Hello,

I buy equipment for a regional hospital authority. Our porters spend hours moving meals, linen and disinfection lamps, so we want an indoor mobile robot chassis: a self-driving base on driven wheels and casters, with a flat deck. Our outfitters bolt on cabinets or lamps with M6 screws, draw 12 V at 1 A from the base, and add their own cladding. We expect to call off 300 a year under a public framework contract. Spares must be obtainable for ten years from more than one workshop.

It carries 80 kg at 1 m/s and works 16 hours on a charge. Our wards are tight: it must turn on the spot in a 900 mm corridor, stay within 800 x 560 mm on the floor, and have its deck no higher than 420 mm. Without payload it should weigh under 60 kg, so that two people can lift it into a van.

Our buildings have 1:12 ramps. It must drive, stop and park on them fully laden. When someone presses the emergency stop at full speed on a level floor, it must halt within half a metre and stay there, with or without power. A porter must then be able to push it out of the way. It must also notice a staircase going down before it gets there.

The charging docks are already on our walls. Each has two horizontal contacts, 149.5 and 170.5 mm above the floor, which give 43.2 V and up to 5 A, and an infrared beacon at 122 mm.

Floors are washed daily, and the machines are wiped with disinfectant. Our own technicians must be able to change the battery and the electronics with hand tools, with the robot standing on the floor.

Please tell us what you propose.

Kind regards

The designer's answer:

**What the ramp and the stop demand**

I allow 53 kg for the chassis, so 133 kg laden.

- Ramp: 133 x 9.81 x 0.083 = 108 N along the slope. On 173 mm tyres that is 108 x 0.0865 / 2 = 4.7 N m a wheel.
- Stop: 1 m/s in 0.5 m is 1 m/s², so the tyres must hold at least 133 N.
- Energy: I budget a mean draw of 110 W. The brakes add 5 W, and the deck socket 12 W if it is fully used all the time. At 127 W a 50 Ah pack of 1,930 Wh lasts only 15.2 hours. With a tenth added for converter losses and ageing, 16 hours take 127 x 16 x 1.1 = 2,235 Wh, so the pack has 58 Ah, or 2,239 Wh.

**Turning in 900 mm with wheels that keep their grip**

| Choice | Taken | Alternative | Why it loses |
|---|---|---|---|
| Drive axle | mid-length, a caster at each corner | in line with the rear casters | the front deck corner swings at 619 mm, so it needs 1,240 mm; from mid-length it needs 811 |
| Wheel mounting | sprung | rigid | at a 1:12 ramp's foot the casters lift the middle by 232 x 274 / 506 / 12 = 10.5 mm, and the drive wheels hang |
| Guide | two pairs of links | one arm, pivoted 124 mm ahead of the axle and 175 mm up | 175/124 = 1.4 of the tyre force unloads the tyre in one direction, which leaves 130 N of grip, too little for the stop |
| Motor | in the hub | coaxial gearmotor | only 57 mm lies between the battery bay and the tyre |
| Frame | welded tube and sheet | castings or mouldings | at 300 a year, dies tie ten years of spares to whoever holds them |

**Pressing the tyres down without lifting the casters**

The links are 115 mm long and slope at 33 and 39 degrees. Their lines meet 255 mm behind the axle and 71 mm below the floor, so only 71/255 = 0.28 of a braking force lifts the tyre.

A 4.1 N/mm spring, shortened from 76 to 44 mm, gives 131 N. With the wheel's weight that puts about 185 N on each tyre. Both together, 370 N, stay below the empty weight of 520 N, so all six wheels touch on a flat floor. The wheel drops 17 mm and rises 14, and a ramp needs 10.5 each way.

At a friction of 0.7 the grip is 0.7 x 370 / (1 + 0.7 x 0.3) = 214 N. At a ramp's foot each tyre keeps about 130 N. The links then stand steeper, so 0.6 of a braking force lifts the tyre, which still leaves 128 N of grip against 108.

The casters share the rest. With the payload centred and only two diagonal ones bearing, each carries (1,305 - 370) / 2 = 468 N, or 48 kg of its 80 kg rating.

**A motor and a parking brake inside one wheel**

The bought motor kit gives 6 N m rated and 18 N m peak, against the 4.7 N m needed. The axle is held from its inner side only. With the wheel fully raised, about 258 N at 37 mm and 181 N of side grip at 86.5 mm make 25 N m, or about 96 MPa where the flat begins on the 15 mm C45 axle, which yields at about 305. The corner there is drawn sharp, so its radius and fatigue life have to be worked out.

The brake must close when current fails. A catalogue brake for 8 N m is about 43 mm long. Between the stator carrier and the housing there are 10.5 mm, and the axle doesn't turn, so a brake on its inner end would hold nothing. I therefore make the steel carrier the brake's magnet. Six springs press a lined disc against a fixed plate: 6 x 19.4 x 2.2 mm = 256 N. Two faces hold 2 x 0.4 x 256 x 0.041 = 8.4 N m, 1.8 times what the ramp asks.

The stop button also drops relays that short the motor phases. These slow the robot without any supply. A release button under the deck's rear edge opens the brakes while it is held.

**Carrying 80 kg on thin tube**

Rails and posts are 30 x 30 x 1.5 mm tube under a 2 mm deck. If all 785 N stand at a side rail's front end, 163 mm ahead of its post, the rail sees about 105 MPa at the insert hole over that post. S235 yields at 235.

The base is 3 mm plate, stiffened by 9 mm ribs and by the bay walls. Keels under the front wings take the front casters' load to wall and post.

**Making 300 a year in ordinary workshops**

| Pieces | Material | Process | What it asks of the shape |
|---|---|---|---|
| Rails, posts | mild steel S235 | sawn, drilled, welded | square cuts |
| Deck, base, ribs | S235, 2 and 3 mm | laser | tabs in slots set most ribs and walls |
| Walls, trays, brackets, rear panel | S235, 2 mm | laser and bend | inside radius of one thickness |
| Links | S235, 4 mm | laser, both eyes reamed in one jig | flat |
| Uprights; pivot and axle blocks | aluminium 6061-T6 | sawn; milled | threads from plain faces |
| Hub housing, cover, cap | 6061-T6 | turned, then milled | seats reached in one chucking |
| Axle; stator carrier, armature | C45; S235 | turned, then milled | stepped round forms |
| Brake disc | stainless 304 | laser | flat; it passes the magnets on its way in |
| Contacts; their carrier | brass C360; acetal | milled; laser | crowned bar; flat sheet |
| Boards | FR4 | etched, populated | M3 holes near the edges |

The welded steel is powder coated, which suits wiping. Casters, shocks, tyres, 6002 and 6003 bearings, battery, servo drive, lidar and computer are bought.

**Leads that follow a moving wheel**

Phase, sensor and brake leads (4, 3 and 2 mm) leave each motor through the axle's 8 mm bore. A slack loop runs to a clip on the bay wall, so the suspension moves the loop and not the plugs.

**Seeing the stairs and finding the dock**

The lidar sits low at the front. Four drop sensors hang 361 mm above the floor and look down at 32 degrees. They meet the floor more than 500 mm beyond the casters. The motion board has a tilt sensor, and caps the speed at 0.3 m/s down a ramp. The dock contacts sit 10.5 mm either side of 160 mm, and the receiver's eyes at 122 mm.

**Built upward, serviced from behind**

1. Weld and coat the frame; set the rivet nuts; bolt on the casters.
2. Build each suspension on the bench, set it on its dowels, then clamp in the finished hub.
3. Fit the lidar, the stop button and the deck sockets.
4. Slide in the electronics tray, the battery, the drive plate and the rear panel from behind.

To change the battery, a technician removes two screws from the rear panel and four from the drive plate, all from below, disconnects their leads and the battery's plug, and pulls the pack out by its handle. Two more screws free the tray, once its leads are unplugged. The base is 132 mm above the floor, so this takes a short key, and a long one for the tray.

**Check against the request**

| Target | Verdict |
|---|---|
| 80 kg | met with the payload centred; missed with all of it over one caster, which at a ramp's foot bears 785 + (520 - 260) / 2 = 915 N, or 93 of its 80 kg, so 100 kg casters must replace these; the deck near the recess is to be tested |
| 1 m/s, and 1:12 laden | speed met: 200 W / 6 N m = 33 rad/s, and 1 m/s takes 11.6; torque met within the 18 N m peak, but on long ramps 4.7 of the rated 6 N m leaves only 30 N for rolling resistance, which must be measured; grip on a washed ramp is to be tested |
| Park on 1:12 | met by calculation on a dry ramp; lining friction (at 0.25 it still holds 5.2 N m) and the tyres' grip on a washed one are to be tested |
| Stop in 0.5 m | 0.3 to 0.4 m expected; to be tested on washed floors, where a friction under 133 / (370 - 0.28 x 133) = 0.4 would call for other tyres |
| Stay put without power | met: springs close the brakes |
| Push aside | to be tested with a live battery: the brakes open, but the shorted motors resist more the faster it is pushed; missed with a dead one, when it must be dragged against 190 N or more; a small reserve battery must feed the release button, and its voltage and charging have to be worked out |
| 16 hours | not yet shown: 2,239 Wh / 1.1 / 127 W = 16.0 hours, with the brakes and the deck socket's full 12 W drawn all the time, leaves no margin; the draw and the pack's ageing are to be tested, and a larger pack fitted if they exceed the budget |
| 900 mm turn | met, 811 mm |
| 800 x 560 mm | met, 704 x 504 with casters turned sideways |
| Deck under 420 mm | met, 380 mm |
| Under 60 kg | met, about 53 kg |
| M6 fixing, 12 V at 1 A | met: eight inserts and a fused socket |
| Stairs | to be tested: on the level the sensors see 0.5 m ahead, against a stop of 0.3 to 0.4 m; down a 1:12 ramp the slope takes 108 N of the grip, and a stop from 1 m/s would take 0.6 to 1.1 m; at the 0.3 m/s allowed there, even 133 N of grip, which takes the full 0.5 m on the level, stops it in 133 x 0.3² / 2 / (133 - 108) = 0.24 m; missed if a staircase begins within a ramp's first 3 m, where the robot may still be slowing down: with 133 N of grip, going from 1 to 0.3 m/s takes 133 x (1 - 0.3²) / 2 / (133 - 108) = 2.4 m; if the buyer has such a place, the robot must slow down before the ramp |
| Dock | heights, voltage and current met; docking itself is to be tested |
| Washed floors, disinfectant | to be tested: the frame is coated, but the boards stay open until the cladding is on, and the buyer has yet to name the disinfectants |
| Service on the floor | met |
| Spares from several workshops | met for the frame; missed for the motor kit, whose stator is notched for its sensors; an absolute encoder must replace them, so that a plain stator will do, and a second maker and a drive that reads this encoder have to be found; open for the other bought parts, which need second sources and ten years' supply agreed |

Weak spots still open:

- The deck is weakest at the recess's corners. If it bends in the test, it needs ribs; until then, equipment on small feet belongs on the inserts over the rails.
- The payload rests on the casters and adds no grip, so a laden robot needs a run at a sill. We need the heights of the buyer's sills.
- Empty, at a ramp's crest, the tyres carry about 440 of 520 N and the casters only 80, so its steering there must be tried.
- A full charge at 5 A takes 11.6 hours, and the 8 left after a 16-hour day restore only 40 Ah, so it must also dock between runs. We have to ask whether the rounds allow that.
- The cable hole near the deck's front is open to spills and must get a plug.

The model that follows doesn't yet have the reserve battery, the plain motor, the 100 kg casters or the plug. We won't release the robot without them.

design.py (build123d, millimetres) builds the pieces and their assembly, and ends with product, the parts list, where each made piece names the folder of its shop programs. Its other words: bodies: what moves as one, the first standing still; joins: how the copies of a body hold; joints: a tree, each at 0 in the pose drawn; stops: copies that meet at the end of a range; loops: pins that close a linkage; rolls: how it runs on the floor; springs: their two ends; cables: drawn only; order: each copy with the way it comes from, and how far; show: about six seconds of the product at work; along: threaded on before the wire is fixed; bends: pressed aside as the other moves; carries: the load of its use; yearly: how many are made in a year; spec: the ratings, loads, sizes and flows of such a product; drives: what moves each axis; tools: tool points with their payload. Part 1 of 4:

FILE: design.py
"""Indoor robot chassis: a welded steel frame on two sprung hub motors and four swivel casters.

The lidar end is the front (-x), the left side is -y, and the origin lies on the floor under the drive axle.
"""
import cmath
import math

from build123d import *


SIDES = (-1, 1)  # left, right
UP = (Align.CENTER, Align.CENTER, Align.MIN)
DOWN = (Align.CENTER, Align.CENTER, Align.MAX)
PITCH = {3: 0.5, 4: 0.7, 5: 0.8, 6: 1.0, 8: 1.25}
CLEAR = {3: 3.4, 4: 4.5, 5: 5.5, 6: 6.6, 8: 9.0}
SUNK_HEAD = {3: 6.72, 4: 8.96}  # ISO 10642
SHEET = 2  # brackets, trays and deck; every bend has an inside radius of one thickness
LEAD_IN = 0.5
EDGE_BREAK = 0.3  # on open edges of pieces too large to tumble: routed on deck and base, brushed on long bent sheets and tubes
CLINCH = {3: (4.2, 6.3, 1.5), 4: (5.4, 7.9, 2)}  # self-clinching nuts: hole in the sheet, body, height
TAB, TAB_H, SLOT_PLAY = 16, 2.5, 0.2  # walls and ribs stand with tabs in slots of the base
DOWEL, DOWEL_L, DOWEL_OUT = 5, 12, 3  # dowels set each drive wheel square to the base

# Frame
TUBE, TUBE_WALL, TUBE_R = 30, 1.5, 2.5
HALF_WIDTH = 233
BASE_Z, BASE_T = 132, 3
FLOOR_Z = BASE_Z + BASE_T
RAIL_Z = 348
DECK_Z = RAIL_Z + TUBE
DECK_TOP = DECK_Z + SHEET
RAIL_FRONT, RAIL_REAR, RAIL_Y = -301, 285, 185  # centre lines of the top frame
POST_X = (-123, 227)
FRONT_POST_X, FRONT_POST_Y = -205, 60
POST_FACE = FRONT_POST_X - TUBE / 2
POST_L = RAIL_Z - FLOOR_Z
END_RAIL_L = 2 * RAIL_Y + TUBE
SIDE_RAIL_L = RAIL_REAR - RAIL_FRONT - TUBE
SIDE_RAIL_X = (RAIL_FRONT + RAIL_REAR) / 2
CROSS_RAIL_L = 2 * RAIL_Y - TUBE
SHORT_RAIL_L = RAIL_Y - FRONT_POST_Y
POST_NUT_Z = (251, 266)
VENT = 6  # lets the gas out of closed tubes during welding
POST_VENTS = [(x, s * RAIL_Y) for x in POST_X for s in SIDES] + [(FRONT_POST_X, s * FRONT_POST_Y) for s in SIDES]
RIVET_NUT = {3: (5, 8, 0.8, 9, 3.7), 6: (9, 13, 1.5, 18, 6.5)}  # hole, head, head height, length, thread length

# Deck
DECK_FRONT, DECK_REAR, DECK_R = -351, 332, 42
PAYLOAD_X, PAYLOAD_FRONT_Y = (-112, 245), 143  # M6 inserts over the rails
PAYLOAD_HOLES = [(x, s * RAIL_Y) for x in PAYLOAD_X for s in SIDES] + [(RAIL_FRONT, s * PAYLOAD_FRONT_Y) for s in SIDES]
MAST_X, MAST_HOLE, MAST_SCREW_Y = -208, 36, 59
DECK_INSERTS = PAYLOAD_HOLES + [(FRONT_POST_X, s * MAST_SCREW_Y) for s in SIDES]
RECESS_X, RECESS_L, RECESS_W, RECESS_H = 106, 100, 90, 30
PORT_Y, PORT_Z, PORT_W, PORT_H, PORT_L = (-26, 0, 26), 18, 17, 10, 24
STOP_AT, STOP_HOLE = (256, 140), 16.2
RELEASE_AT = (RAIL_REAR + TUBE, 100, RAIL_Z + TUBE / 2)  # the brakes' release button, under the fingers of a hand on the deck's rear edge
SPEAKER_X, SPEAKER_Y, SPEAKER = -279, (-37, 12), (96, 30, 20)
SPEAKER_EARS, SPEAKER_EAR_T = ((-44, -10), (44, 10)), 3
SPEAKER_SCREWS = [(SPEAKER_X + u, y + v) for y in SPEAKER_Y for u, v in SPEAKER_EARS]
# A drop sensor hangs under each corner of the deck and sees the floor over 500 ahead of its caster, and outboard of it
DROP_AT, DROP_DOWN, DROP_TILT, DROP_SPLAY = ((-245, 140), (218, 106)), 17, 32, 10
DROP, DROP_WINDOW, DROP_HOLES, DROP_BRACKET = (44, 14, 12), (26, 9), 37, (48, 10, 16)  # bracket: width, leg below the sensor, foot

# Base plate and its ribs
NOSE_X, CORNER_X, CORNER_R, TAIL_X, TAIL_R = -351, -335, 42, 327, 30
NOTCH_X, NOTCH_Y = -223, 73
ARCH_X, ARCH_Y = 98, 155  # cut-out for the drive wheel
LINK_GAP_X, LINK_GAP_Y = (-108, 70), 103  # cut-out for the suspension
RIB_H, RIB_T, WING_X, CROSS_RIB_X = 9, 3, 294, -167
WING_RIB_Y = RAIL_Y + TUBE / 2  # its inner face lies on the post
WING_RIB_L = WING_X - ARCH_X - 2 * RIB_T
WALL_KEEL, WALL_KEEL_X = (5, 15, 124), -232  # flat bars under the plate carry the front casters' load to wall and post
POST_KEEL, POST_KEEL_AT = (8, 10, 110), (-163, 192)
WELD_NUT_HOLE = 10.5  # takes the collar of a DIN 929 M8 nut
BASE_CABLE_HOLES, CABLE_HOLE = ((-158, -111), (310, -115)), 12
WALL_TAB_X, BULKHEAD_TAB_Y, WING_RIB_TAB, CROSS_RIB_TAB, DRIVER_HOLE = (-140, 110, 250), 25, 60, 30, 10

# Battery bay
BAY_Y, LEDGE_Z, LEDGE_Y = 102, 227, 118  # outer face of the walls; the ledges that carry the tray
WALL_TOP = LEDGE_Z - 2 * SHEET
WALL_SHAPE = [(-WING_X, FLOOR_Z), (WING_X, FLOOR_Z), (WING_X, FLOOR_Z + RIB_H), (285, FLOOR_Z + RIB_H), (285, 152, 3), (255, 152, 3),
              (215, 192, 5), (215, WALL_TOP), (-201, WALL_TOP), (-201, 165, 5), (-222, FLOOR_Z + RIB_H, 3), (-WING_X, FLOOR_Z + RIB_H)]
LEDGES = ((-201, -152), (160, 215))
WALL_SLOT_AT, WALL_SLOT = (181, 163), (19, 39)
TRAY_SCREWS = [(204, s * 111) for s in SIDES]
CLIP_AT, LEAD_Z, LEAD_PITCH, CLIP_T = (125, 172), 156, 4, 2  # holds a hub's three leads on the wall
BULKHEAD_X = FRONT_POST_X + TUBE / 2 + SHEET / 2
BULKHEAD_W, BULKHEAD_H = 2 * (BAY_Y - SHEET), WALL_TOP - FLOOR_Z
# The battery stands on the base, and is pulled out to the rear once the rear panel and the drive plate are unscrewed
BATTERY_X, BATTERY = -25, (310, 180, 158)  # twelve 58 Ah LiFePO4 cells of 148 x 28 x 133 and their protection board
BATTERY_LEAD_AT, BATTERY_HANDLE = (-62, 147), (100, 24, 16)  # on its rear face
FRONT_FOAM, REAR_FOAM, TOP_FOAM = (9, 194, 148), (22, 160, 135), (120, 110, 7)
SIDE_FOAM, CORNER_FOAM = (170, 123, 11), (55, 150, 11)
SIDE_FOAM_X, CORNER_FOAM_X, TOP_FOAM_X = 5, BULKHEAD_X + SHEET / 2 + FRONT_FOAM[0] + CORNER_FOAM[0] / 2, -40
DRIVE_PLATE_X, DRIVE_PLATE_W = (151, 260), BULKHEAD_W - 2
DRIVE_PLATE_SCREWS = [(x, s * 86) for x in (168, 232) for s in SIDES]
DRIVE_Z, DRIVE, DRIVE_FOOT_T = 198, (38, 120, 100), 4  # two-channel servo drive
DRIVE_SCREWS = [(s * 68, z) for s in SIDES for z in (158, 212)]

# Electronics tray and boards. The tray is a drawer: two screws hold it, and its nose lies under a keeper between the front posts
TRAY_X, TRAY_Z, TRAY_LEG, TRAY_SKIRT, TRAY_LIP = (-184, 232), 301, 50, 27, 17
TRAY_NOSE_X, KEEPER, KEEPER_PLAY = -197, (8, 2 * FRONT_POST_Y - TUBE, 3), 0.5
FAN_TAB_Y, FAN_TAB, FAN_BORE, FAN_PITCH = -64, (46, 42), 37, 32  # takes a 40 mm fan
SPARE_SPACERS = [(x, y) for x in (138, 207) for y in (-90, -30)]  # for the customer's board
BOARD_T = 1.6
COMPUTER_AT, COMPUTER, COMPUTER_SPACER = (-103, 0), (150, 140), 10
SINK, SINK_BASE, FIN_PITCH, FINS, SINK_PAD, SINK_THREAD = (90, 85, 16), 3, 6, 15, 7, 8
COOLER_Z, COOLER, COOLER_T, COOLER_PITCH, COOLER_HOLE = 10, 50, 10, 40, 4.3  # a 50 mm fan, sunk in the fins
COOLER_BORE, COOLER_HUB, COOLER_BLADES, COOLER_ARMS, COOLER_ARM, COOLER_WIRE = 47.2, 25, 7, 3, 2, 1.2
POWER_AT, POWER, BOARD_SPACER = (40, 0), (120, 190), 18
MOTION_AT, MOTION = (168, 58), (100, 70)
BRAKE_AT, BRAKE, BRAKE_SPACER = (226, 0), (60, 130), 6  # on the drive plate's foot
BOARD_EDGE = 5  # from a board's edge to its screws
COMPUTER_TOP = TRAY_Z + COMPUTER_SPACER + BOARD_T
BOARD_TOP = TRAY_Z + BOARD_SPACER + BOARD_T
BRAKE_TOP = FLOOR_Z + SHEET + BRAKE_SPACER + BOARD_T
COMPUTER_SOCKET_Y, SOCKET = (-32, -8, 15), (20, 16, 13)
HEADER = (20, 6, 9)
HEADERS = [(x, -63) for x in (-152, -126, -100, -74, -50)] + [(x, 63) for x in (-100, -74, -50)]
# Every plug whose lead leaves the tray stands at an outer edge, clear of the recess and the cross rail
POWER_INLETS = {"battery": (60, -62), "drive": (60, -36), "charge": (-38, -95)}  # mouths at the board's edge
POWER_PLUGS = {"switch": (40, -88), "lidar": (-18, -88), "stop": (40, 88), "brake": (20, 88), "deck": (0, 88), "motion": (53, 62),
               "computer": (-53, -20)}  # upright
MOTION_PLUGS = {"supply": (-43, 0), "computer": (-22, -28), "drive": (43, -17), "button": (43, -1), "dock": (43, 16), "charge": (29, 28),
                "rear drop": (13, 28), "front drop": (-24, 28)}
BRAKE_PLUGS = {"motor": (-18, 44), "drive": (-18, 20), "brake": (0, 58),  # one on each side
               "coils": (18, 10), "release": (13, 58), "enable": (20, -10)}
INLET_H, PLUG_H, PHASE_PLUG_H = 4, 10, 12  # where a lead leaves its plug, above the board

# Lidar tray, camera bracket and adapter plate
LIDAR_TRAY_X, LIDAR_TRAY_Z, LIDAR_TRAY_Y, LIDAR_TRAY_SLANT = (-363, -215), 104, 94, 14
LIDAR_FLOOR = LIDAR_TRAY_Z + SHEET
LIDAR_TRAY_SCREWS = [(x, s * 85) for x in (-334, -245) for s in SIDES]
LIDAR_X, LIDAR_BASE, LIDAR_HEAD, LIDAR_HOLES = -322, (58, 60, 37), (46, 44), 44
CAMERA_AT, CAMERA_Y, CAMERA_H, CAMERA_TILT = (-313, 228), 74, 19, 25  # lower edge of the slanted face
CAMERA_ARM_H, CAMERA_NOTCH, CAMERA_STUD_Y, CAMERA_STUD_Z = 15, (70, 10), 43, 10
CAMERA_TAB_X, CAMERA_TAB_TOP = POST_FACE - RIVET_NUT[3][2] - SHEET / 2, 271  # its tabs lie on the heads of the posts' rivet nuts
PLATE_X, PLATE_Y, PLATE_TOP, PLATE_R, PLATE_ARCH, PLATE_FOOT = -229, 55, 202, 18, (70, 143), 18
PLATE_SCREWS = [(PLATE_X - 11, s * 45) for s in SIDES]
ADAPTER, ADAPTER_Z, ADAPTER_SCREW_Y, ADAPTER_PLUG_Y = (24, 84, 50), 173, 30, (7, -17)
PLUG = (13, 14, 20)
AERIAL, AERIAL_Y, AERIAL_Z, TAPE_Z, TAPE_W = (10, 46, 1), (-60, 67), 308, 300, 13

# Rear panel
PANEL_Y, PANEL_Z, PANEL_WINDOW = 100, (112, 186), (44, 34)
PANEL_TONGUE_Y, PANEL_FOOT, PANEL_SCREWS = 40, 22, [(TAIL_X - 12, s * 72) for s in SIDES]
CONTACT_Z, CONTACT_PITCH, CONTACT, CONTACT_END, CONTACT_SCREW_Y = 160, 21, (76, 10, 9), 3, 12
TERMINAL_T, TERMINAL_REACH, TERMINAL_H, TERMINAL_WASHER = 0.75, 5, 9, (3.1, 6.2, 0.8)
TERMINAL_SLEEVE, CARRIER_WASHER = (3.2, 6, 4), (3.2, 7, 0.5)  # the sleeve joins terminal and contact, metal on metal
CARRIER, CARRIER_SCREW_Y = (104, 44, 3), 45
EYE_Z, EYE_Y, EYE_D, EYE_SCREW_Y, EYE_BOX = 122, 15, 12, 29, (14, 66, 16)
BUTTON_AT, BUTTON_HOLE = (72, 163), 16.2
ROCKER_AT, ROCKER_CUT = (-70, 163), (8.5, 13.5)
DOCK_AT, DOCK, DOCK_SPACER = (-73, 161), (44, 42), 40  # the spacers leave room for the main switch's plugs
DOCK_PLUGS = {"contacts": (-15, -10), "charge": (14, 13), "sense": (-17, 4)}

# Casters: 100 mm plate casters, holes 70 x 45
CASTER_X, CASTER_Y, CASTER_TURN = (-270, 236), 164, (15, 8, -8, 0)
CASTER_D, CASTER_W, CASTER_TRAIL, CASTER_RIM = 100, 32, 38, 78
CASTER_PLATE, CASTER_HOLES, CASTER_RACE = (92, 66, 3), (70, 45), 57
FORK_TOP, FORK_T, FORK_GAP, CASTER_AXLE = -14, 2.5, 42, 8
CASTERS = [(x, s * CASTER_Y) for x in CASTER_X for s in SIDES]
CASTER_BOLTS = [(x + i * CASTER_HOLES[0] / 2, y + j * CASTER_HOLES[1] / 2) for x, y in CASTERS for i in SIDES for j in SIDES]

# Suspension: two pairs of links carry the axle block, and a coil-over shock presses it down. Their lines meet low down behind
# the wheel, so that only 0.3 of a braking force lifts the tyre. The wheel drops 17 and rises 14; a 1:12 ramp's foot needs 10.5.
TYRE_D, TYRE_W, WHEEL_Y = 173, 45, 182
AXLE_Z = TYRE_D / 2
MODULE_Y, MODULE_W, BLOCK_W = 130, 40, 30
UPRIGHT_X, UPRIGHT_T, UPRIGHT_SCREW_Y = (-142, 85), 12, 12
STRAP_Z, STRAP_T, HAT_X, HAT_Z = 206, 4, (-21, 68), 245
DOWEL_SLOT = (8, DOWEL + SLOT_PLAY)  # in the strap: the pivot block's rear dowel sets it sideways only
UPRIGHT_H = STRAP_Z - FLOOR_Z
LINK_L, LINK_SLOPES, LINK_W, LINK_T, LINK_RANGE = 115, (33, 39), 20, 4, (-12, 9)
UPPER_X, UPPER_Z = (-124, -49), 175
LOWER = [(x + LINK_L * math.cos(math.radians(slope)), UPPER_Z - LINK_L * math.sin(math.radians(slope))) for x, slope in zip(UPPER_X, LINK_SLOPES)]
BUSH_BORE, BUSH_D, BUSH_L, BUSH_FLANGE, BUSH_T = 10, 12, 10, 18, 1  # flanged plain bush 10 x 12 x 10
PIN_D, PIN_END_D, PIN_END_L, LINK_HOLE, PIN_THREAD = 9.95, 7.97, 3.7, 8, 11
LINK_Y = BLOCK_W / 2 + BUSH_T + 0.2  # inner face of a link
PIVOT_BAR_X, PIVOT_BAR_Z, PIVOT_LUG_R, BLOCK_SCREW_X, BLOCK_SCREW_Y = (UPRIGHT_X[0] + UPRIGHT_T / 2, -32), 186, 11, (-110, -62), 9
TONGUE_L, TONGUE_W, GROOVE_W, GROOVE_DEEP = 4, 11.95, 12, 4.5  # keys the pivot block to the front upright, which takes the wheel's camber
GROOVE_Z = UPPER_Z - PIVOT_LUG_R - 1 - FLOOR_Z  # the centre of its round end
BLOCK_X, BLOCK_Z, BLOCK_BROW, EYE_LUG_R, EYE_SLOT = (-39, 52), (81, 112), 122, 10, 12
CLAMP, CLAMP_SCREWS = (44, 30, 10), [(i * 15, j * 8) for i in SIDES for j in SIDES]
THREAD_DEPTH, LOCK_WASHER = 14, (6.1, 9.9, 1.6)
TOP_EYE, LOW_EYE, EYE_PIN = (37, 228), (10, 121), 8
LUG_R, LUG_GAP, LUG_TAB = 13, 26, 12
LUG_H = HAT_Z - STRAP_T - TOP_EYE[1]
SHOCK_D, SHOCK_TOP, SHOCK_BORE, SHOCK_ROD, PISTON_Z, PISTON_H = 20, 68, 15, 8, 34, 6
COLLAR_D, COLLAR_Z, COLLAR_H, SPRING_SEAT_D, SPRING_SEAT_H = 36, 40, 8, 39, 4
# 4.1 N/mm; with the wheel's weight, 185 N on each tyre, and 130 N at the foot of a 1:12 ramp
SPRING_D, SPRING_WIRE, SPRING_COILS, SPRING_FITTED, SPRING_FREE = 34, 2.8, 5, 44, 76
SPRING_SEAT_Z, BUMP_RUBBER = COLLAR_Z + COLLAR_H + SPRING_FITTED, (18, 13)  # the rubber cushions the last of the stroke
SPRING_PILOT = (22, 27.5, 3)  # bore, outside, height: a ring on the collar and one under the upper seat centre the spring
EYE_EDGE = 1  # lets the collar's thread pass over the lower eye

# Hub motor: z runs outward along the axle from the middle of the tyre
RIM_D, RIM_HALF, FLANGE_D, FLANGE_T = 130, 18.5, 139, 4
BOSS_D, BOSS_Z, BOSS_EDGE, POCKET_D, POCKET_Z, POCKET_EDGE = 106, 35, 3, 70, 29, 2.5
RIM_PCD, RIM_SCREWS, RIM_THREAD, CAP_PCD, CAP_SCREWS, WHEEL_CLOCK = 121, 6, 9, 59, 3, 85
CAP_D, CAP_Z, CAP_FLANGE_T, CAP_BORE, CAP_ROOF, CAP_GROOVE = 48, 41, 2, 27, 35.5, (19, 6, 1.5)  # groove: circle, width of cutter, depth
ROTOR_D, MAGNET_D, MAGNET_T, MAGNETS = 112, 101, 2.5, 30
STATOR_D, STATOR_BORE, STACK_Z, SLOTS, COIL_END = 100, 62, (-10.5, 13.5), 27, 3
OUTER_BEARING, INNER_BEARING, SEAL = (15, 32, 9, 20.4), (17, 35, 10, 22.8), (17, 30, 7)  # 6002, 6003, lip seal
BEARING_GRIP, BEARING_PLAY = 0.02, 0.02  # N7 seats, as the outer rings turn under the load; the inner rings slide on g6 journals
INNER_BEARING_Z, COVER_BOSS_D, COVER_BOSS_Z, COVER_HUB_D, SPIGOT_H = -20, 38, -29.5, 42, 2
AXLE_END, AXLE_STEP = MODULE_Y - BLOCK_W / 2 - WHEEL_Y, MODULE_Y + BLOCK_W / 2 - WHEEL_Y
AXLE_TIP, AXLE_D, AXLE_FLAT, AXLE_BORE, AXLE_COLLAR_D, AXLE_SEAT_D = 28.5, 15, 6.5, 8, 22, 20
AXLE_SLOT_Z, AXLE_SLOT_W, SPIDER_Z = (-9.5, 4.5), 6, (5, 14.5)
PRESS, CORE_PRESS, GLUE_GAP = 0.05, 0.06, 0.1  # carrier on the axle's knurl, core on the carrier, magnet ring in the housing
WAVE_WASHER = (17.8, 21.6, 0.3, 1.2)  # bore, outside, sheet, fitted height; 2.1 high when free, it preloads both bearings with 30 N
BEARING_STOP_D, END_PLAY = 17.5, 0.2  # a step of the axle inside the washer stops the 6002 when the wheel is pushed inward
HALL_R, HALL_ARC, HALL_T, HALL_PCD, HALL_SPACER = (22.5, 52.5), 144, 1.0, 54, 20
HALL_Z, HALL_SCREW_AT, HALL_PLUG_AT = SPIDER_Z[0] - HALL_SPACER, (60, 120), {"drive": 90, "encoder": 146}  # the face toward the stator; degrees
LATCH, LATCH_R, LATCH_Z, LATCH_PITCH = (1.5, 4.1, 3), 49.1, STACK_Z[0] + 1, 1.27  # Hall latches lie in notches of the stator, facing the magnets
LATCH_AT = [90 + k * 3 * 360 / SLOTS for k in (-1, 0, 1)]  # three slots apart: 120 electrical degrees
COVER_RECESS_D, COVER_RECESS = 108, 3  # room for the Hall board's screws and joints
ENCODER_D, ENCODER_H, ENCODER_MAGNET = 14, 5.5, (6, 3)  # its head passes through the outer bearing
TYRE_BORE, TYRE_RECESS, TYRE_BEAD = RIM_D - 3, FLANGE_D + 1, RIM_HALF + 1  # stretched onto the rim, and squeezed between ring and cover
TYRE_HOLES, TYRE_HOLE_PCD, TYRE_HOLE, TYRE_SHOULDER, TREAD_BLOCKS, TREAD_DEPTH = 36, 151, 8, 81, 20, 1.8

# Holding brake, 8 N m in each hub, drawn without current: springs clamp a lined disc, which turns with the housing, between an armature
# and a fixed plate. The steel stator carrier is the magnet that draws the armature back; all of it is inside the hub
BRAKE_D, BRAKE_GAP, BRAKE_PCD, BRAKE_ROOM = 88, 0.2, 55, 1  # room: from the fixed parts' rims to the housing
BEARING_BOSS_D, HUB_WALL = 40, 4  # what the brake's recess leaves round the outer bearing and under the cap
COIL_GROOVE, COIL_SUNK, COIL_LEAD_HOLE, COIL_LEAD_AT = (34, 48, 6.5), 0.3, 3, 40  # groove: bore, outside, depth; degrees
ARMATURE_BORE, ARMATURE_D, ARMATURE_WEB, ARMATURE_H = 23, 64, 3, 5
DISC_BORE, DISC_T, LINING_T, BRAKE_PLATE_T = 76, 1, 0.5, 2.5
LOBES, LOBE_PCD, LOBE_POCKET, LOBE_PLAY = 6, 92, 8, 0.4  # the disc's lobes slide in pockets of the housing
BRAKE_POSTS, BRAKE_POST_AT, BRAKE_POST_D, BRAKE_POST_BORE, BRAKE_POST_PLAY = 3, 15, 6, 3.2, 0.2
BRAKE_PLATE_HOLE, BRAKE_POST_SPIGOT = 4.5, 0.6  # each post's spigot stands this high in its hole of the plate
BRAKE_SPRINGS, BRAKE_SPRING_AT, SPRING_POCKET = 6, 45, (5.3, 7.5)  # 43 N each
BRAKE_SPRING_D, BRAKE_SPRING_WIRE, BRAKE_SPRING_COILS, BRAKE_SPRING_FREE = 5, 0.9, 5, 9.9
BRAKE_SPRING_FITTED = SPRING_POCKET[1] + BRAKE_GAP
BRAKE_BORE = BEARING_BOSS_D + 2 * BRAKE_ROOM
ARMATURE_Z = SPIDER_Z[1] + BRAKE_GAP
DISC_Z = ARMATURE_Z + ARMATURE_H + LINING_T
BRAKE_PLATE_Z = DISC_Z + DISC_T + LINING_T
BRAKE_POST_L = BRAKE_PLATE_Z - SPIDER_Z[1]


def linkage(lift):
    """With the front links raised by so many degrees: their turn at the axle block, the rear links' rise, and the shock's length and lean."""
    (front, rear), (knuckle, heel) = [complex(x, UPPER_Z) for x in UPPER_X], [complex(*pivot) for pivot in LOWER]
    raised = front + (knuckle - front) * cmath.rect(1, math.radians(lift))
    span, reach = abs(heel - knuckle), abs(rear - raised)
    opening = math.acos((span**2 + reach**2 - LINK_L**2) / (2 * span * reach))
    turn = cmath.rect(span, cmath.phase(rear - raised) - opening) / (heel - knuckle)
    guide = (raised + (heel - knuckle) * turn - rear) / (heel - rear)
    shock = complex(*TOP_EYE) - raised - (complex(*LOW_EYE) - knuckle) * turn
    return lift - math.degrees(cmath.phase(turn)), math.degrees(cmath.phase(guide)), abs(shock), 90 - math.degrees(cmath.phase(shock))


SHOCK_L, SHOCK_LEAN = linkage(0)[2:]
KNUCKLE_RANGE, GUIDE_RANGE, (SHOCK_LONG, SHOCK_SHORT), SHOCK_LEANS = zip(*[linkage(lift) for lift in LINK_RANGE])
SHOCK_OUT, SHOCK_IN, SHOCK_SWING = SHOCK_LONG - SHOCK_L, SHOCK_L - SHOCK_SHORT, sorted(lean - SHOCK_LEAN for lean in SHOCK_LEANS)


def board_holes(size, at=(0, 0)):
    return [(at[0] + i * (size[0] / 2 - BOARD_EDGE), at[1] + j * (size[1] / 2 - BOARD_EDGE)) for i in SIDES for j in SIDES]


def polar(r, angle):
    return r * math.cos(math.radians(angle)), r * math.sin(math.radians(angle))


def circle_of(pcd, count, start=0):
    return [polar(pcd / 2, start + 360 * k / count) for k in range(count)]


COMPUTER_SCREWS = board_holes(COMPUTER, COMPUTER_AT)
COOLER_SCREWS = [(i * COOLER_PITCH / 2, j * COOLER_PITCH / 2) for i in SIDES for j in SIDES]
POWER_HOLES = board_holes(POWER) + [(s * (POWER[0] / 2 - BOARD_EDGE), 0) for s in SIDES]
BOARD_SCREWS = [(POWER_AT[0] + x, POWER_AT[1] + y) for x, y in POWER_HOLES] + board_holes(MOTION, MOTION_AT)
BRAKE_SCREWS = board_holes(BRAKE, BRAKE_AT)
HALL_SCREWS = [polar(HALL_PCD / 2, angle) for angle in HALL_SCREW_AT]
BRAKE_POST_SPOTS, BRAKE_SPRING_SPOTS = circle_of(BRAKE_PCD, BRAKE_POSTS, BRAKE_POST_AT), circle_of(BRAKE_PCD, BRAKE_SPRINGS, BRAKE_SPRING_AT)
LOBE_SPOTS, COIL_LEAD = circle_of(LOBE_PCD, LOBES), polar(sum(COIL_GROOVE[:2]) / 4, COIL_LEAD_AT)
DOCK_SCREWS = [(DOCK_AT[0] + s * (DOCK[0] / 2 - BOARD_EDGE), DOCK_AT[1] + s * (DOCK[1] / 2 - BOARD_EDGE)) for s in SIDES]
FOOT_SCREWS = [(x, s * MODULE_Y + j * UPRIGHT_SCREW_Y) for s in SIDES for x in UPRIGHT_X for j in SIDES]
STRAP_SCREWS = [(x, j * UPRIGHT_SCREW_Y) for x in UPRIGHT_X for j in SIDES] + [(x, j * BLOCK_SCREW_Y) for x in BLOCK_SCREW_X for j in SIDES]
FOOT_DOWELS = [(x, s * MODULE_Y) for s in SIDES for x in UPRIGHT_X]
STRAP_DOWELS = [(x, 0) for x in (*UPPER_X, UPRIGHT_X[1])]
STRAP_REAMED, STRAP_SLOT_AT = STRAP_DOWELS[::2], STRAP_DOWELS[1]
LIDAR_SCREWS = [(LIDAR_X + i * LIDAR_HOLES / 2, j * LIDAR_HOLES / 2) for i in SIDES for j in SIDES]
DROP_SCREWS = [(s * DROP_HOLES / 2, 0) for s in SIDES]
CONTACT_SCREWS = [(j * CONTACT_SCREW_Y, CONTACT_Z + i * CONTACT_PITCH / 2) for i in SIDES for j in SIDES]
TERMINAL_SCREWS = [(0, CONTACT_Z + i * CONTACT_PITCH / 2) for i in SIDES]
CARRIER_SCREWS = [(s * CARRIER_SCREW_Y, CONTACT_Z) for s in SIDES]
CAMERA_FACE = Plane((CAMERA_AT[0], 0, CAMERA_AT[1]), (0, 1, 0), (math.cos(math.radians(CAMERA_TILT)), 0, math.sin(math.radians(CAMERA_TILT))))
DROP_SEAT = Plane((0, 0, -DROP_DOWN), (0, 1, 0), (-math.cos(math.radians(DROP_TILT)), 0, math.sin(math.radians(DROP_TILT))))  # it looks along -z


# Sketches that several pieces use

def outline(points, plane=Plane.XY):
    """A closed outline; a third number rounds that corner."""
    with BuildSketch(plane) as sketch:
        Polygon(*[p[:2] for p in points], align=None)
        for p in points:
            if len(p) > 2:
                fillet(sketch.vertices().sort_by_distance((p[0], p[1], 0))[0], p[2])
    return sketch.sketch


def folded(path, plane, t=SHEET):
    """The section of a bent sheet whose middle runs along the path."""
    points = [Vector(p) for p in path]
    ways = [(b - a).normalized() for a, b in zip(points, points[1:])]
    left, right = [], []
    for p, a, b in zip(points, [ways[0], *ways], [*ways, ways[-1]]):
        out = Vector(-a.Y - b.Y, a.X + b.X) * (t / 2 / (1 + a.dot(b)))
        turn = round(a.cross(b).Z)
        left.append(((p + out).X, (p + out).Y, *{1: [t], 0: [], -1: [2 * t]}[turn]))
        right.append(((p - out).X, (p - out).Y, *{1: [2 * t], 0: [], -1: [t]}[turn]))
    return outline(left + right[::-1], plane)


def mirrored(half):
    """The points of one half, and their mirror images in the second coordinate."""
    return half + [(p[0], -p[1], *p[2:]) for p in reversed(half)]


def turned(profile):
    """A profile of (radius, z) points, revolved about z."""
    with BuildPart() as part:
        revolve(outline(profile, Plane.XZ), Axis.Z)
    return part.part


def tube(length):
    """Square tube along z, about its middle."""
    with BuildPart() as part:
        with BuildSketch():
            RectangleRounded(TUBE, TUBE, TUBE_R)
            RectangleRounded(TUBE - 2 * TUBE_WALL, TUBE - 2 * TUBE_WALL, TUBE_R - TUBE_WALL, mode=Mode.SUBTRACT)
        extrude(amount=length / 2, both=True)
    return part.part


def drilled_tube(length, holes):
    """Tube with holes through its +x wall, each (z, diameter)."""
    with BuildPart() as part:
        add(tube(length))
        with BuildSketch(Plane.YZ):
            for z, d in holes:
                with Locations((0, z)):
                    Circle(d / 2)
        extrude(amount=TUBE, mode=Mode.SUBTRACT)
    return part.part


def slab(size):
    with BuildPart() as part:
        Box(*size, align=UP)
    return part.part


def tabbed(length, height, t, tabs):
    """A strip that stands on y = 0, with tabs under it."""
    with BuildPart() as strip:
        with BuildSketch():
            Rectangle(length, height, align=(Align.CENTER, Align.MIN))
            with Locations(*[(x, 0) for x in tabs]):
                Rectangle(TAB, 2 * TAB_H)
        extrude(amount=t)
    return strip.part


# Welded frame

FRONT_RAIL_HOLES = [(s * PAYLOAD_FRONT_Y, RIVET_NUT[6][0]) for s in SIDES]
SIDE_RAIL_HOLES = [(x - SIDE_RAIL_X, RIVET_NUT[6][0]) for x in PAYLOAD_X]
CROSS_RAIL_HOLES = [(0, VENT)]
SHORT_RAIL_HOLES = [(MAST_SCREW_Y - (FRONT_POST_Y - TUBE / 2) - SHORT_RAIL_L / 2, RIVET_NUT[6][0])]
FRONT_POST_HOLES = [(z - FLOOR_Z - POST_L / 2, RIVET_NUT[3][0]) for z in POST_NUT_Z]


def end_rail(sawn):
    """Its ends stay open to the hand, so their edges are broken inside and out."""
    with BuildPart() as rail:
        add(sawn)
        ends = rail.edges().group_by(Axis.Z)
        chamfer(ends[0] + ends[-1], EDGE_BREAK)
    return rail.part


def make_front_rail():
    return end_rail(drilled_tube(END_RAIL_L, FRONT_RAIL_HOLES))


def make_rear_rail():
    return end_rail(tube(END_RAIL_L))


def make_side_rail():
    return drilled_tube(SIDE_RAIL_L, SIDE_RAIL_HOLES)


def make_cross_rail():
    return drilled_tube(CROSS_RAIL_L, CROSS_RAIL_HOLES)


def make_short_rail():
    return drilled_tube(SHORT_RAIL_L, SHORT_RAIL_HOLES)


def make_post():
    return tube(POST_L)


def make_front_post():
    return drilled_tube(POST_L, FRONT_POST_HOLES)


def make_deck():
    with BuildPart() as deck:
        with BuildSketch():
            with Locations(((DECK_FRONT + DECK_REAR) / 2, 0)):
                RectangleRounded(DECK_REAR - DECK_FRONT, 2 * HALF_WIDTH, DECK_R)
            with Locations((RECESS_X, 0)):
                RectangleRounded(RECESS_L, RECESS_W, SHEET, mode=Mode.SUBTRACT)
        extrude(amount=SHEET)
        for spots, d in ((DECK_INSERTS, RIVET_NUT[6][0]), ([(MAST_X, 0)], MAST_HOLE), ([STOP_AT], STOP_HOLE), (SPEAKER_SCREWS, CLINCH[3][0])):
            with Locations(*spots):
                Hole(d / 2)
    return deck.part


def make_recess():
    """The trough under the deck that holds the customer's sockets; with its sides welded on all round, it keeps spills off the boards."""
    x, low = (RECESS_L + SHEET) / 2, SHEET / 2
    with BuildPart() as trough:
        extrude(folded([(-x, RECESS_H), (-x, low), (x, low), (x, RECESS_H)], Plane.XZ), RECESS_W / 2, both=True)
        with BuildSketch(Plane.YZ):
            with Locations(*[(v, PORT_Z) for v in PORT_Y]):
                Rectangle(PORT_W, PORT_H)
        extrude(amount=-RECESS_L, mode=Mode.SUBTRACT)
    return trough.part


def make_recess_side():
    x = RECESS_L / 2 + SHEET
    with BuildPart() as side:
        extrude(outline([(-x, RECESS_H), (-x, 0, 2 * SHEET), (x, 0, 2 * SHEET), (x, RECESS_H)]), SHEET)
    return side.part


def make_drop_bracket():
    """Its foot lies under z = 0, and the sensor on the back of its leg."""
    wide, leg, foot = DROP_BRACKET
    middle, down = DROP_SEAT.origin - DROP_SEAT.z_dir * SHEET / 2, Vector(0, 1, 0).cross(-DROP_SEAT.z_dir)
    knee, toe = middle - down * ((middle.Z + SHEET / 2) / down.Z), middle + down * leg
    with BuildPart() as bracket:
        extrude(folded([(knee.X + foot, knee.Z), (knee.X, knee.Z), (toe.X, toe.Z)], Plane.XZ), wide / 2, both=True)
        with BuildSketch(DROP_SEAT):
            RectangleRounded(*DROP_WINDOW, 2)
            with Locations(*DROP_SCREWS):
                Circle(CLEAR[3] / 2)
        extrude(amount=-SHEET, mode=Mode.SUBTRACT)
    return bracket.part


def make_base_plate():
    half = [(NOTCH_X, NOTCH_Y, 2), (NOSE_X, NOTCH_Y, 2), (CORNER_X, HALF_WIDTH, CORNER_R), (-ARCH_X, HALF_WIDTH, 4), (-ARCH_X, ARCH_Y, 3),
            (LINK_GAP_X[0], ARCH_Y, 3), (LINK_GAP_X[0], LINK_GAP_Y, 3), (LINK_GAP_X[1], LINK_GAP_Y, 3), (LINK_GAP_X[1], ARCH_Y, 3),
            (ARCH_X, ARCH_Y, 3), (ARCH_X, HALF_WIDTH, 4), (TAIL_X, HALF_WIDTH, TAIL_R)]
    with BuildPart() as plate:
        extrude(outline(mirrored(half)), BASE_T)
        with BuildSketch():  # a slot is as wide as the plate is thick; the thinner walls and bulkhead lie against one flank
            with Locations(*[(x, s * (BAY_Y - SHEET + BASE_T / 2)) for x in WALL_TAB_X for s in SIDES],
                           *[(i * (ARCH_X + WING_X) / 2 + j * WING_RIB_TAB, s * (WING_RIB_Y + RIB_T / 2)) for i in SIDES for j in SIDES for s in SIDES]):
                Rectangle(TAB + SLOT_PLAY, BASE_T + SLOT_PLAY)
            with Locations(*[(BULKHEAD_X + (BASE_T - SHEET) / 2, s * BULKHEAD_TAB_Y) for s in SIDES],
                           *[(CROSS_RIB_X - RIB_T / 2, s * (WING_RIB_Y + BAY_Y) / 2 + j * CROSS_RIB_TAB) for j in SIDES for s in SIDES]):
                Rectangle(BASE_T + SLOT_PLAY, TAB + SLOT_PLAY)
        extrude(amount=BASE_T, mode=Mode.SUBTRACT)
        for spots, d in ((CASTER_BOLTS, WELD_NUT_HOLE), (FOOT_SCREWS, CLEAR[6]), (FOOT_DOWELS, DOWEL), (POST_VENTS, VENT), (BASE_CABLE_HOLES, CABLE_HOLE),
                         (LIDAR_TRAY_SCREWS, 4), (DRIVE_PLATE_SCREWS + PANEL_SCREWS, CLEAR[4]), (TRAY_SCREWS, DRIVER_HOLE)):
            with Locations(*spots):
                Hole(d / 2)
    return plate.part


def make_wing_rim():
    """The upstand round each corner wing."""
    x0, x1, y = ARCH_X + RIB_T / 2, WING_X - RIB_T / 2, HALF_WIDTH - RIB_T / 2
    with BuildPart() as rim:
        extrude(folded([(x0, ARCH_Y + 3), (x0, y), (x1, y), (x1, BAY_Y)], Plane.XY, RIB_T), RIB_H / 2, both=True)
    return rim.part


def make_wing_rib():
    return tabbed(WING_RIB_L, RIB_H, RIB_T, [s * WING_RIB_TAB for s in SIDES])


def make_cross_rib():
    return tabbed(WING_RIB_Y - BAY_Y, RIB_H, RIB_T, [s * CROSS_RIB_TAB for s in SIDES])


def make_wall_keel():
    return slab(WALL_KEEL)


def make_post_keel():
    return slab(POST_KEEL)


def cut_edges(sheet):
    """The edges round both skins of a bent sheet, without those of its holes."""
    beside, edges = {}, []
    for face in sheet.faces():
        for edge in face.edges():
            beside.setdefault(edge, []).append(face)
    skins = list(sheet.faces().sort_by(SortBy.AREA)[-2:])
    for face in skins:
        for edge in face.outer_wire().edges():
            other, middle = next(f for f in beside[edge] if f != face), edge.position_at(0.5)
            if face.normal_at(middle).dot(other.normal_at(middle)) < 0.999:
                edges.append(edge)
            elif other not in skins:
                skins.append(other)
    return ShapeList(edges)


def make_right_wall(brushed=True):
    y, z = BAY_Y - SHEET / 2, LEDGE_Z - SHEET / 2
    with BuildPart() as wall:
        extrude(outline(WALL_SHAPE, Plane.XZ.offset(-BAY_Y)), SHEET)
        with Locations(*[(x, y, FLOOR_Z) for x in WALL_TAB_X]):
            Box(TAB, SHEET, TAB_H, align=DOWN)
        for x0, x1 in LEDGES:
            extrude(folded([(y, WALL_TOP - 5), (y, z), (LEDGE_Y, z)], Plane.YZ.offset(x0)), x1 - x0)
        with BuildSketch(Plane.XZ.offset(-BAY_Y)):
            with Locations(WALL_SLOT_AT):
                RectangleRounded(*WALL_SLOT, 5)
            with Locations(CLIP_AT):
                Circle(CLINCH[4][0] / 2)
        extrude(amount=SHEET, mode=Mode.SUBTRACT)
        with Locations((*TRAY_SCREWS[1], LEDGE_Z)):
            Hole(CLEAR[4] / 2)
        if brushed:
            chamfer(cut_edges(wall.part).filter_by_position(Axis.Z, FLOOR_Z + RIB_H, WALL_TOP), EDGE_BREAK)
    return wall.part


def make_left_wall(brushed=True):
    with BuildPart() as wall:
        add(make_right_wall(brushed))
        mirror(about=Plane.XZ, mode=Mode.REPLACE)
    return wall.part


def make_bulkhead():
    return tabbed(BULKHEAD_W, BULKHEAD_H, SHEET, [s * BULKHEAD_TAB_Y for s in SIDES])


def tray_section(top, x):
    """Top, legs and feet, across the bay."""
    y, z, foot = BAY_Y - SHEET / 2, top - SHEET / 2, LEDGE_Z + SHEET / 2
    return folded([(-LEDGE_Y, foot), (-y, foot), (-y, z), (y, z), (y, foot), (LEDGE_Y, foot)], Plane.YZ.offset(x))


def make_tray_stand():
    """The hoop that the front of the electronics tray slides on."""
    x, top = TRAY_X[0], TRAY_Z - SHEET
    with BuildPart() as stand:
        extrude(tray_section(top, x), TRAY_LEG)
        lip = [(x + 5, top - SHEET / 2), (x - 1.5 * SHEET, top - SHEET / 2), (x - 1.5 * SHEET, TRAY_Z - TRAY_LIP)]
        extrude(folded(lip, Plane.XZ), BAY_Y - 3 * SHEET, both=True)
    return stand.part


def make_tray_keeper():
    return slab(KEEPER)


def make_release_tab():
    """Stands in the corner between the rear rail and the deck."""
    h = TUBE / 2
    with BuildPart() as tab:
        extrude(outline([(h, h), (-h, h), (-h, -h, 10), (h, -h)]), SHEET)
        Hole(BUTTON_HOLE / 2)
    return tab.part


# Trays and brackets that are screwed on

def make_camera_bracket():
    """A slanted face for the optional depth camera, two arms, and a tab on each front post."""
    (x, z), y, tilt = CAMERA_AT, CAMERA_Y - SHEET / 2, math.radians(CAMERA_TILT)
    reach, bend, end, inner = POST_FACE - x, 2 * SHEET, CAMERA_TAB_X - 5, FRONT_POST_Y - TUBE / 2
    knee = (x + bend * math.cos(tilt), z + bend * math.sin(tilt))
    crest = (knee[0] - CAMERA_H * math.sin(tilt), knee[1] + CAMERA_H * math.cos(tilt))
    side = [(x, z), knee, (end, knee[1]), (end, knee[1] + CAMERA_ARM_H), (crest[0] + 6, knee[1] + CAMERA_ARM_H), crest,
            (x - CAMERA_H * math.sin(tilt), z + CAMERA_H * math.cos(tilt))]
    with BuildPart() as bracket:
        across = Plane(CAMERA_FACE.origin, CAMERA_FACE.z_dir, CAMERA_FACE.y_dir)
        extrude(folded([(reach * 1.2, -y), (SHEET / 2, -y), (SHEET / 2, y), (reach * 1.2, y)], across), reach, both=True)
        extrude(outline(side, Plane.XZ), 2 * CAMERA_Y, both=True, mode=Mode.INTERSECT)
        for s in SIDES:
            extrude(folded([(end, s * y), (CAMERA_TAB_X, s * y), (CAMERA_TAB_X, s * inner)], Plane.XY.offset(knee[1])), CAMERA_ARM_H, dir=(0, 0, 1))
            with BuildSketch(Plane.YZ.offset(CAMERA_TAB_X)):
                with Locations((s * (inner + CAMERA_Y - 3 * SHEET) / 2, knee[1])):
                    Rectangle(CAMERA_Y - 3 * SHEET - inner, CAMERA_TAB_TOP - knee[1], align=(Align.CENTER, Align.MIN))
                with Locations(*[(s * FRONT_POST_Y, height) for height in POST_NUT_Z]):
                    Circle(CLEAR[3] / 2, mode=Mode.SUBTRACT)
            extrude(amount=SHEET / 2, both=True)
        with BuildSketch(CAMERA_FACE):
            with Locations((0, CAMERA_H)):
                RectangleRounded(CAMERA_NOTCH[0], 2 * CAMERA_NOTCH[1], 2)
            with Locations(*[(s * CAMERA_STUD_Y, CAMERA_STUD_Z) for s in SIDES]):
                Circle(CLINCH[3][0] / 2)
        extrude(amount=SHEET, mode=Mode.SUBTRACT)
    return bracket.part

def make_rear_panel():
    """Stands on two feet; the tongue between them lies against the base's edge and carries the dock receiver."""
    (low, top), knee, foot = PANEL_Z, FLOOR_Z + 2 * SHEET, FLOOR_Z + SHEET / 2
    half = [(PANEL_TONGUE_Y, low, 5), (PANEL_TONGUE_Y, knee), (PANEL_Y, knee), (PANEL_Y, top, 5)]
    inner = PANEL_TONGUE_Y + 2 * SHEET
    with BuildPart() as panel:
        extrude(outline(half + [(-p[0], *p[1:]) for p in half[::-1]]), SHEET)
        for y in (-PANEL_Y, inner):
            extrude(folded([(foot, -PANEL_FOOT), (foot, SHEET / 2), (knee + 2, SHEET / 2)], Plane.YZ.offset(y)), PANEL_Y - inner, dir=(1, 0, 0))
        with BuildSketch():
            with Locations((0, CONTACT_Z)):
                RectangleRounded(*PANEL_WINDOW, 3)
            with Locations(ROCKER_AT):
                Rectangle(*ROCKER_CUT)
        extrude(amount=SHEET, mode=Mode.SUBTRACT)
        for spots, d in (([BUTTON_AT], BUTTON_HOLE), ([(s * EYE_Y, EYE_Z) for s in SIDES], EYE_D + 0.5),
                         ([(s * EYE_SCREW_Y, EYE_Z) for s in SIDES] + DOCK_SCREWS, CLEAR[3]), (CARRIER_SCREWS, CLINCH[4][0])):
            with Locations(*spots):
                Hole(d / 2)
        with Locations(*[Location((y, foot, x - TAIL_X), (90, 0, 0)) for x, y in PANEL_SCREWS]):
            Hole(CLINCH[4][0] / 2)
    return panel.part


def make_drive_plate():
    """Closes the battery bay, and carries the servo drive and the brake board."""
    (x0, x1), foot = DRIVE_PLATE_X, FLOOR_Z + SHEET / 2
    with BuildPart() as plate:
        extrude(folded([(x0, WALL_TOP), (x0, foot), (x1, foot)], Plane.XZ), DRIVE_PLATE_W / 2, both=True)
        with Locations(*[Location((x0, y, z), (0, 90, 0)) for y, z in DRIVE_SCREWS]):
            Hole(CLINCH[4][0] / 2)
        for spots, d in ((DRIVE_PLATE_SCREWS, CLINCH[4][0]), (BRAKE_SCREWS, CLINCH[3][0])):
            with Locations(*spots):
                Hole(d / 2)
    return plate.part


def make_electronics_tray(brushed=True):
    (x0, x1), top, out = TRAY_X, TRAY_Z - SHEET / 2, 1.5 * SHEET
    skirt, flat, nose = x0 + TRAY_LEG + 1, BAY_Y - 3 * SHEET, (KEEPER[1] - KEEPER_PLAY) / 2
    with BuildPart() as tray:
        extrude(tray_section(TRAY_Z, skirt), x1 - skirt)
        with BuildSketch(Plane.XZ):
            with Locations((x1 - TRAY_LEG, TRAY_Z - TRAY_SKIRT)):
                RectangleRounded(x1 - x0, 100, 4, align=(Align.MAX, Align.MAX))
        extrude(amount=LEDGE_Y, both=True, mode=Mode.SUBTRACT)
        front = [(skirt, flat), (x0, flat, 3), (x0, nose), (TRAY_NOSE_X + 5, nose), (TRAY_NOSE_X, nose - 3)]
        extrude(outline(mirrored(front), Plane.XY.offset(top)), SHEET / 2, both=True)
        if brushed:
            chamfer(cut_edges(tray.part), EDGE_BREAK)
        tab = [(x1 - 5, top), (x1 + out, top), (x1 + out, TRAY_Z + FAN_TAB[1] + 3)]
        with BuildPart() as fan_tab:
            extrude(folded(tab, Plane.XZ.offset(-FAN_TAB_Y)), FAN_TAB[0] / 2, both=True)
            fillet(fan_tab.edges().filter_by(Axis.X).group_by(Axis.Z)[-1], 3)
            if brushed:
                chamfer(cut_edges(fan_tab.part).filter_by_position(Axis.Z, TRAY_Z + 3 * SHEET, DECK_Z), EDGE_BREAK)
        with BuildSketch(Plane.YZ.offset(x1)):
            with Locations((FAN_TAB_Y, TRAY_Z + FAN_TAB[1] / 2 + 3)):
                Circle(FAN_BORE / 2)
                with GridLocations(FAN_PITCH, FAN_PITCH, 2, 2):
                    Circle(CLEAR[3] / 2)
        extrude(amount=3 * SHEET, mode=Mode.SUBTRACT)
        with Locations(*TRAY_SCREWS):
            Hole(CLINCH[4][0] / 2)
        with Locations(*COMPUTER_SCREWS, *BOARD_SCREWS, *SPARE_SPACERS):
            Hole(CLINCH[3][0] / 2)
    return tray.part


def make_lidar_tray():
    (x0, x1), y, low, top = LIDAR_TRAY_X, NOTCH_Y + SHEET / 2, LIDAR_TRAY_Z + SHEET / 2, BASE_Z - SHEET / 2
    back = x0 + LIDAR_TRAY_SLANT
    with BuildPart() as tray:
        extrude(folded([(-LIDAR_TRAY_Y, top), (-y, top), (-y, low), (y, low), (y, top), (LIDAR_TRAY_Y, top)], Plane.YZ.offset(x0)), x1 - x0)
        slant = [(x0, LIDAR_TRAY_Z + 2 * SHEET), (back, BASE_Z - 3 * SHEET), (back, BASE_Z), (x0, BASE_Z)]
        extrude(outline(slant, Plane.XZ), LIDAR_TRAY_Y, both=True, mode=Mode.SUBTRACT)
        for spots, d in ((LIDAR_TRAY_SCREWS, CLEAR[4]), (LIDAR_SCREWS, CLEAR[3]), (PLATE_SCREWS, CLINCH[4][0])):
            with Locations(*spots):
                Hole(d / 2)
    return tray.part


def make_adapter_plate():
    foot = LIDAR_FLOOR + SHEET / 2
    with BuildPart() as plate:
        extrude(folded([(PLATE_X - PLATE_FOOT, foot), (PLATE_X, foot), (PLATE_X, PLATE_TOP)], Plane.XZ), PLATE_Y, both=True)
        fillet(plate.edges().filter_by(Axis.X).group_by(Axis.Z)[-1], PLATE_R)
        with BuildSketch(Plane.YZ.offset(PLATE_X)):
            RectangleRounded(PLATE_ARCH[0], 2 * PLATE_ARCH[1], 2)
            with Locations(*[(s * ADAPTER_SCREW_Y, ADAPTER_Z) for s in SIDES]):
                Circle(CLEAR[3] / 2)
        extrude(amount=2 * PLATE_FOOT, both=True, mode=Mode.SUBTRACT)
        with Locations(*PLATE_SCREWS):
            Hole(CLEAR[4] / 2)
    return plate.part


def make_contact_carrier():
    with BuildPart() as carrier:
        with BuildSketch():
            RectangleRounded(*CARRIER[:2], 5)
        extrude(amount=CARRIER[2])
        with Locations(*[(y, z - CONTACT_Z) for y, z in CONTACT_SCREWS]):
            Hole(CLEAR[3] / 2)
        with Locations(*[(y, z - CONTACT_Z) for y, z in TERMINAL_SCREWS]):
            Hole(TERMINAL_SLEEVE[1] / 2 + 0.2)
        with Locations(*[(s * CARRIER_SCREW_Y, 0) for s in SIDES]):
            Hole(CLEAR[4] / 2)
    return carrier.part


CONTACT_THREAD = 5.5


def make_contact():
    """A crowned bar, so that it meets the dock's contact at any small angle."""
    length, width, height = CONTACT
    with BuildPart() as contact:
        with BuildSketch():
            with BuildLine():
                Polyline((-length / 2, CONTACT_END), (-length / 2, 0), (length / 2, 0), (length / 2, CONTACT_END))
                ThreePointArc((length / 2, CONTACT_END), (0, height), (-length / 2, CONTACT_END))
            make_face()
        extrude(amount=width / 2, both=True)
        with Locations(*[Location((k * CONTACT_SCREW_Y, 0, 0), (90, 0, 0)) for k in (-1, 0, 1)]):
            add(tapped(3, CONTACT_THREAD), mode=Mode.SUBTRACT)
    return contact.part


def make_front_foam():
    return slab(FRONT_FOAM)


def make_rear_foam():
    return slab(REAR_FOAM)


def make_side_foam():
    return slab(SIDE_FOAM)


def make_corner_foam():
    return slab(CORNER_FOAM)


def make_top_foam():
    return slab(TOP_FOAM)


# Suspension

def drill_depth(d, depth):
    """How deep the full diameter of the tap drill goes."""
    return depth + 3 * PITCH[d]


def tapped(d, depth):
    """The room of a blind tapped hole that goes down from z = 0."""
    core, floor = (d - PITCH[d]) / 2, drill_depth(d, depth)
    return turned([(0, 0), (d / 2, 0), (d / 2, -depth), (core, -depth), (core, -floor), (0, -floor - 0.6 * core)])


DOWEL_DRILL, DOWEL_DEPTH, DOWEL_DRILLED = DOWEL - 0.2, DOWEL_L - DOWEL_OUT + 1.5, DOWEL_L - DOWEL_OUT + 2


def dowel_hole():
    """The room of a blind reamed hole that goes down from z = 0."""
    r, core, floor = DOWEL / 2, DOWEL_DRILL / 2, DOWEL_DRILLED
    return turned([(0, 0), (r + LEAD_IN, 0), (r, -LEAD_IN), (r, -DOWEL_DEPTH), (core, -DOWEL_DEPTH), (core, -floor), (0, -floor - 0.6 * core)])


UPRIGHT_ENDS = (Location((0, 0, 0), (180, 0, 0)), Location((0, 0, UPRIGHT_H)))


def upright(dowelled):
    with BuildPart() as part:
        Box(UPRIGHT_T, MODULE_W, UPRIGHT_H, align=UP)
        with Locations(*[end * Pos(0, j * UPRIGHT_SCREW_Y) for end in UPRIGHT_ENDS for j in SIDES]):
            add(tapped(6, THREAD_DEPTH + 1), mode=Mode.SUBTRACT)
        with Locations(*dowelled):
            add(dowel_hole(), mode=Mode.SUBTRACT)
    return part.part


def make_rear_upright():
    return upright(UPRIGHT_ENDS)


def make_front_upright():
    with BuildPart() as part:
        add(upright(UPRIGHT_ENDS[:1]))
        with BuildSketch(Plane.YZ.offset(UPRIGHT_T / 2)):
            with Locations((0, UPRIGHT_H)):
                SlotCenterToCenter(2 * (UPRIGHT_H - GROOVE_Z), GROOVE_W, rotation=90)
        extrude(amount=-GROOVE_DEEP, mode=Mode.SUBTRACT)
        mouth = part.faces().sort_by(Axis.X)[-1].edges().filter_by_position(Axis.Y, -GROOVE_W / 2 - 1, GROOVE_W / 2 + 1)
        chamfer(mouth.filter_by_position(Axis.Z, 1, UPRIGHT_H), LEAD_IN)
    return part.part


def make_strap():
    low, top, (x0, x1) = STRAP_Z + STRAP_T / 2, HAT_Z - STRAP_T / 2, (HAT_X[0] + STRAP_T / 2, HAT_X[1] - STRAP_T / 2)
    path = [(UPRIGHT_X[0] - UPRIGHT_T / 2, low), (x0, low), (x0, top), (x1, top), (x1, low), (UPRIGHT_X[1] + UPRIGHT_T / 2 + 2, low)]
    with BuildPart() as strap:
        extrude(folded(path, Plane.XZ, STRAP_T), MODULE_W / 2, both=True)
        with Locations(*STRAP_SCREWS):
            Hole(CLEAR[6] / 2)
        with Locations(*STRAP_REAMED):
            Hole(DOWEL / 2)
        with BuildSketch(Plane.XY.offset(STRAP_Z)):
            with Locations(STRAP_SLOT_AT):
                SlotOverall(*DOWEL_SLOT)
        extrude(amount=STRAP_T, mode=Mode.SUBTRACT)
        with Locations(*[(TOP_EYE[0], s * (LUG_GAP + STRAP_T) / 2, top) for s in SIDES]):  # the lugs' tabs line their holes up
            Box(LUG_TAB + SLOT_PLAY, STRAP_T + SLOT_PLAY, STRAP_T, mode=Mode.SUBTRACT)
    return strap.part


def lug(hole):
    with BuildPart() as part:
        with BuildSketch():
            Circle(LUG_R)
            Rectangle(2 * LUG_R, LUG_H, align=(Align.CENTER, Align.MIN))
            Rectangle(LUG_TAB, LUG_H + STRAP_T, align=(Align.CENTER, Align.MIN))
            Circle(hole / 2, mode=Mode.SUBTRACT)
        extrude(amount=STRAP_T / 2, both=True)
    return part.part


LUG_HOLES = (8.1, 6.4)  # for the shoulder and the thread of an ISO 7379 screw


def make_outer_lug():
    return lug(LUG_HOLES[0])


def make_inner_lug():
    return lug(LUG_HOLES[1])


def pivot_bore(d):
    """The room of a reamed hole through a block, along y, with a lead-in at each end."""
    r, h = d / 2, BLOCK_W / 2
    return Rot(90, 0, 0) * turned([(0, -h), (r + LEAD_IN, -h), (r, LEAD_IN - h), (r, h - LEAD_IN), (r + LEAD_IN, h), (0, h)])


def pivot_block_side():
    (x0, x1), (a, b), r = PIVOT_BAR_X, UPPER_X, PIVOT_LUG_R
    tip, low = x0 - TONGUE_L, UPPER_Z - r
    return outline([(tip, STRAP_Z), (tip, low), (a + r, low, r - 1), (a + r, PIVOT_BAR_Z, 7), (b - r, PIVOT_BAR_Z, 7), (b - r, low, r - 1),
                    (b + r, low, r - 1), (b + r, PIVOT_BAR_Z - 8, 7), (x1, PIVOT_BAR_Z, 2), (x1, STRAP_Z)], Plane.XZ)


def make_pivot_block():
    with BuildPart() as block:
        extrude(pivot_block_side(), BLOCK_W / 2, both=True)
        with Locations(*[(PIVOT_BAR_X[0], s * (TONGUE_W + BLOCK_W) / 2, STRAP_Z) for s in SIDES]):
            Box(TONGUE_L, BLOCK_W, UPRIGHT_H, align=(Align.MAX, Align.CENTER, Align.MAX), mode=Mode.SUBTRACT)
        with Locations(*[(x, 0, UPPER_Z) for x in UPPER_X]):
            add(pivot_bore(BUSH_D), mode=Mode.SUBTRACT)
        with Locations(*[(x, j * BLOCK_SCREW_Y, STRAP_Z) for x in BLOCK_SCREW_X for j in SIDES]):
            add(tapped(6, THREAD_DEPTH - 1), mode=Mode.SUBTRACT)
        with Locations(*[(x, 0, STRAP_Z) for x in UPPER_X]):
            add(dowel_hole(), mode=Mode.SUBTRACT)
    return block.part
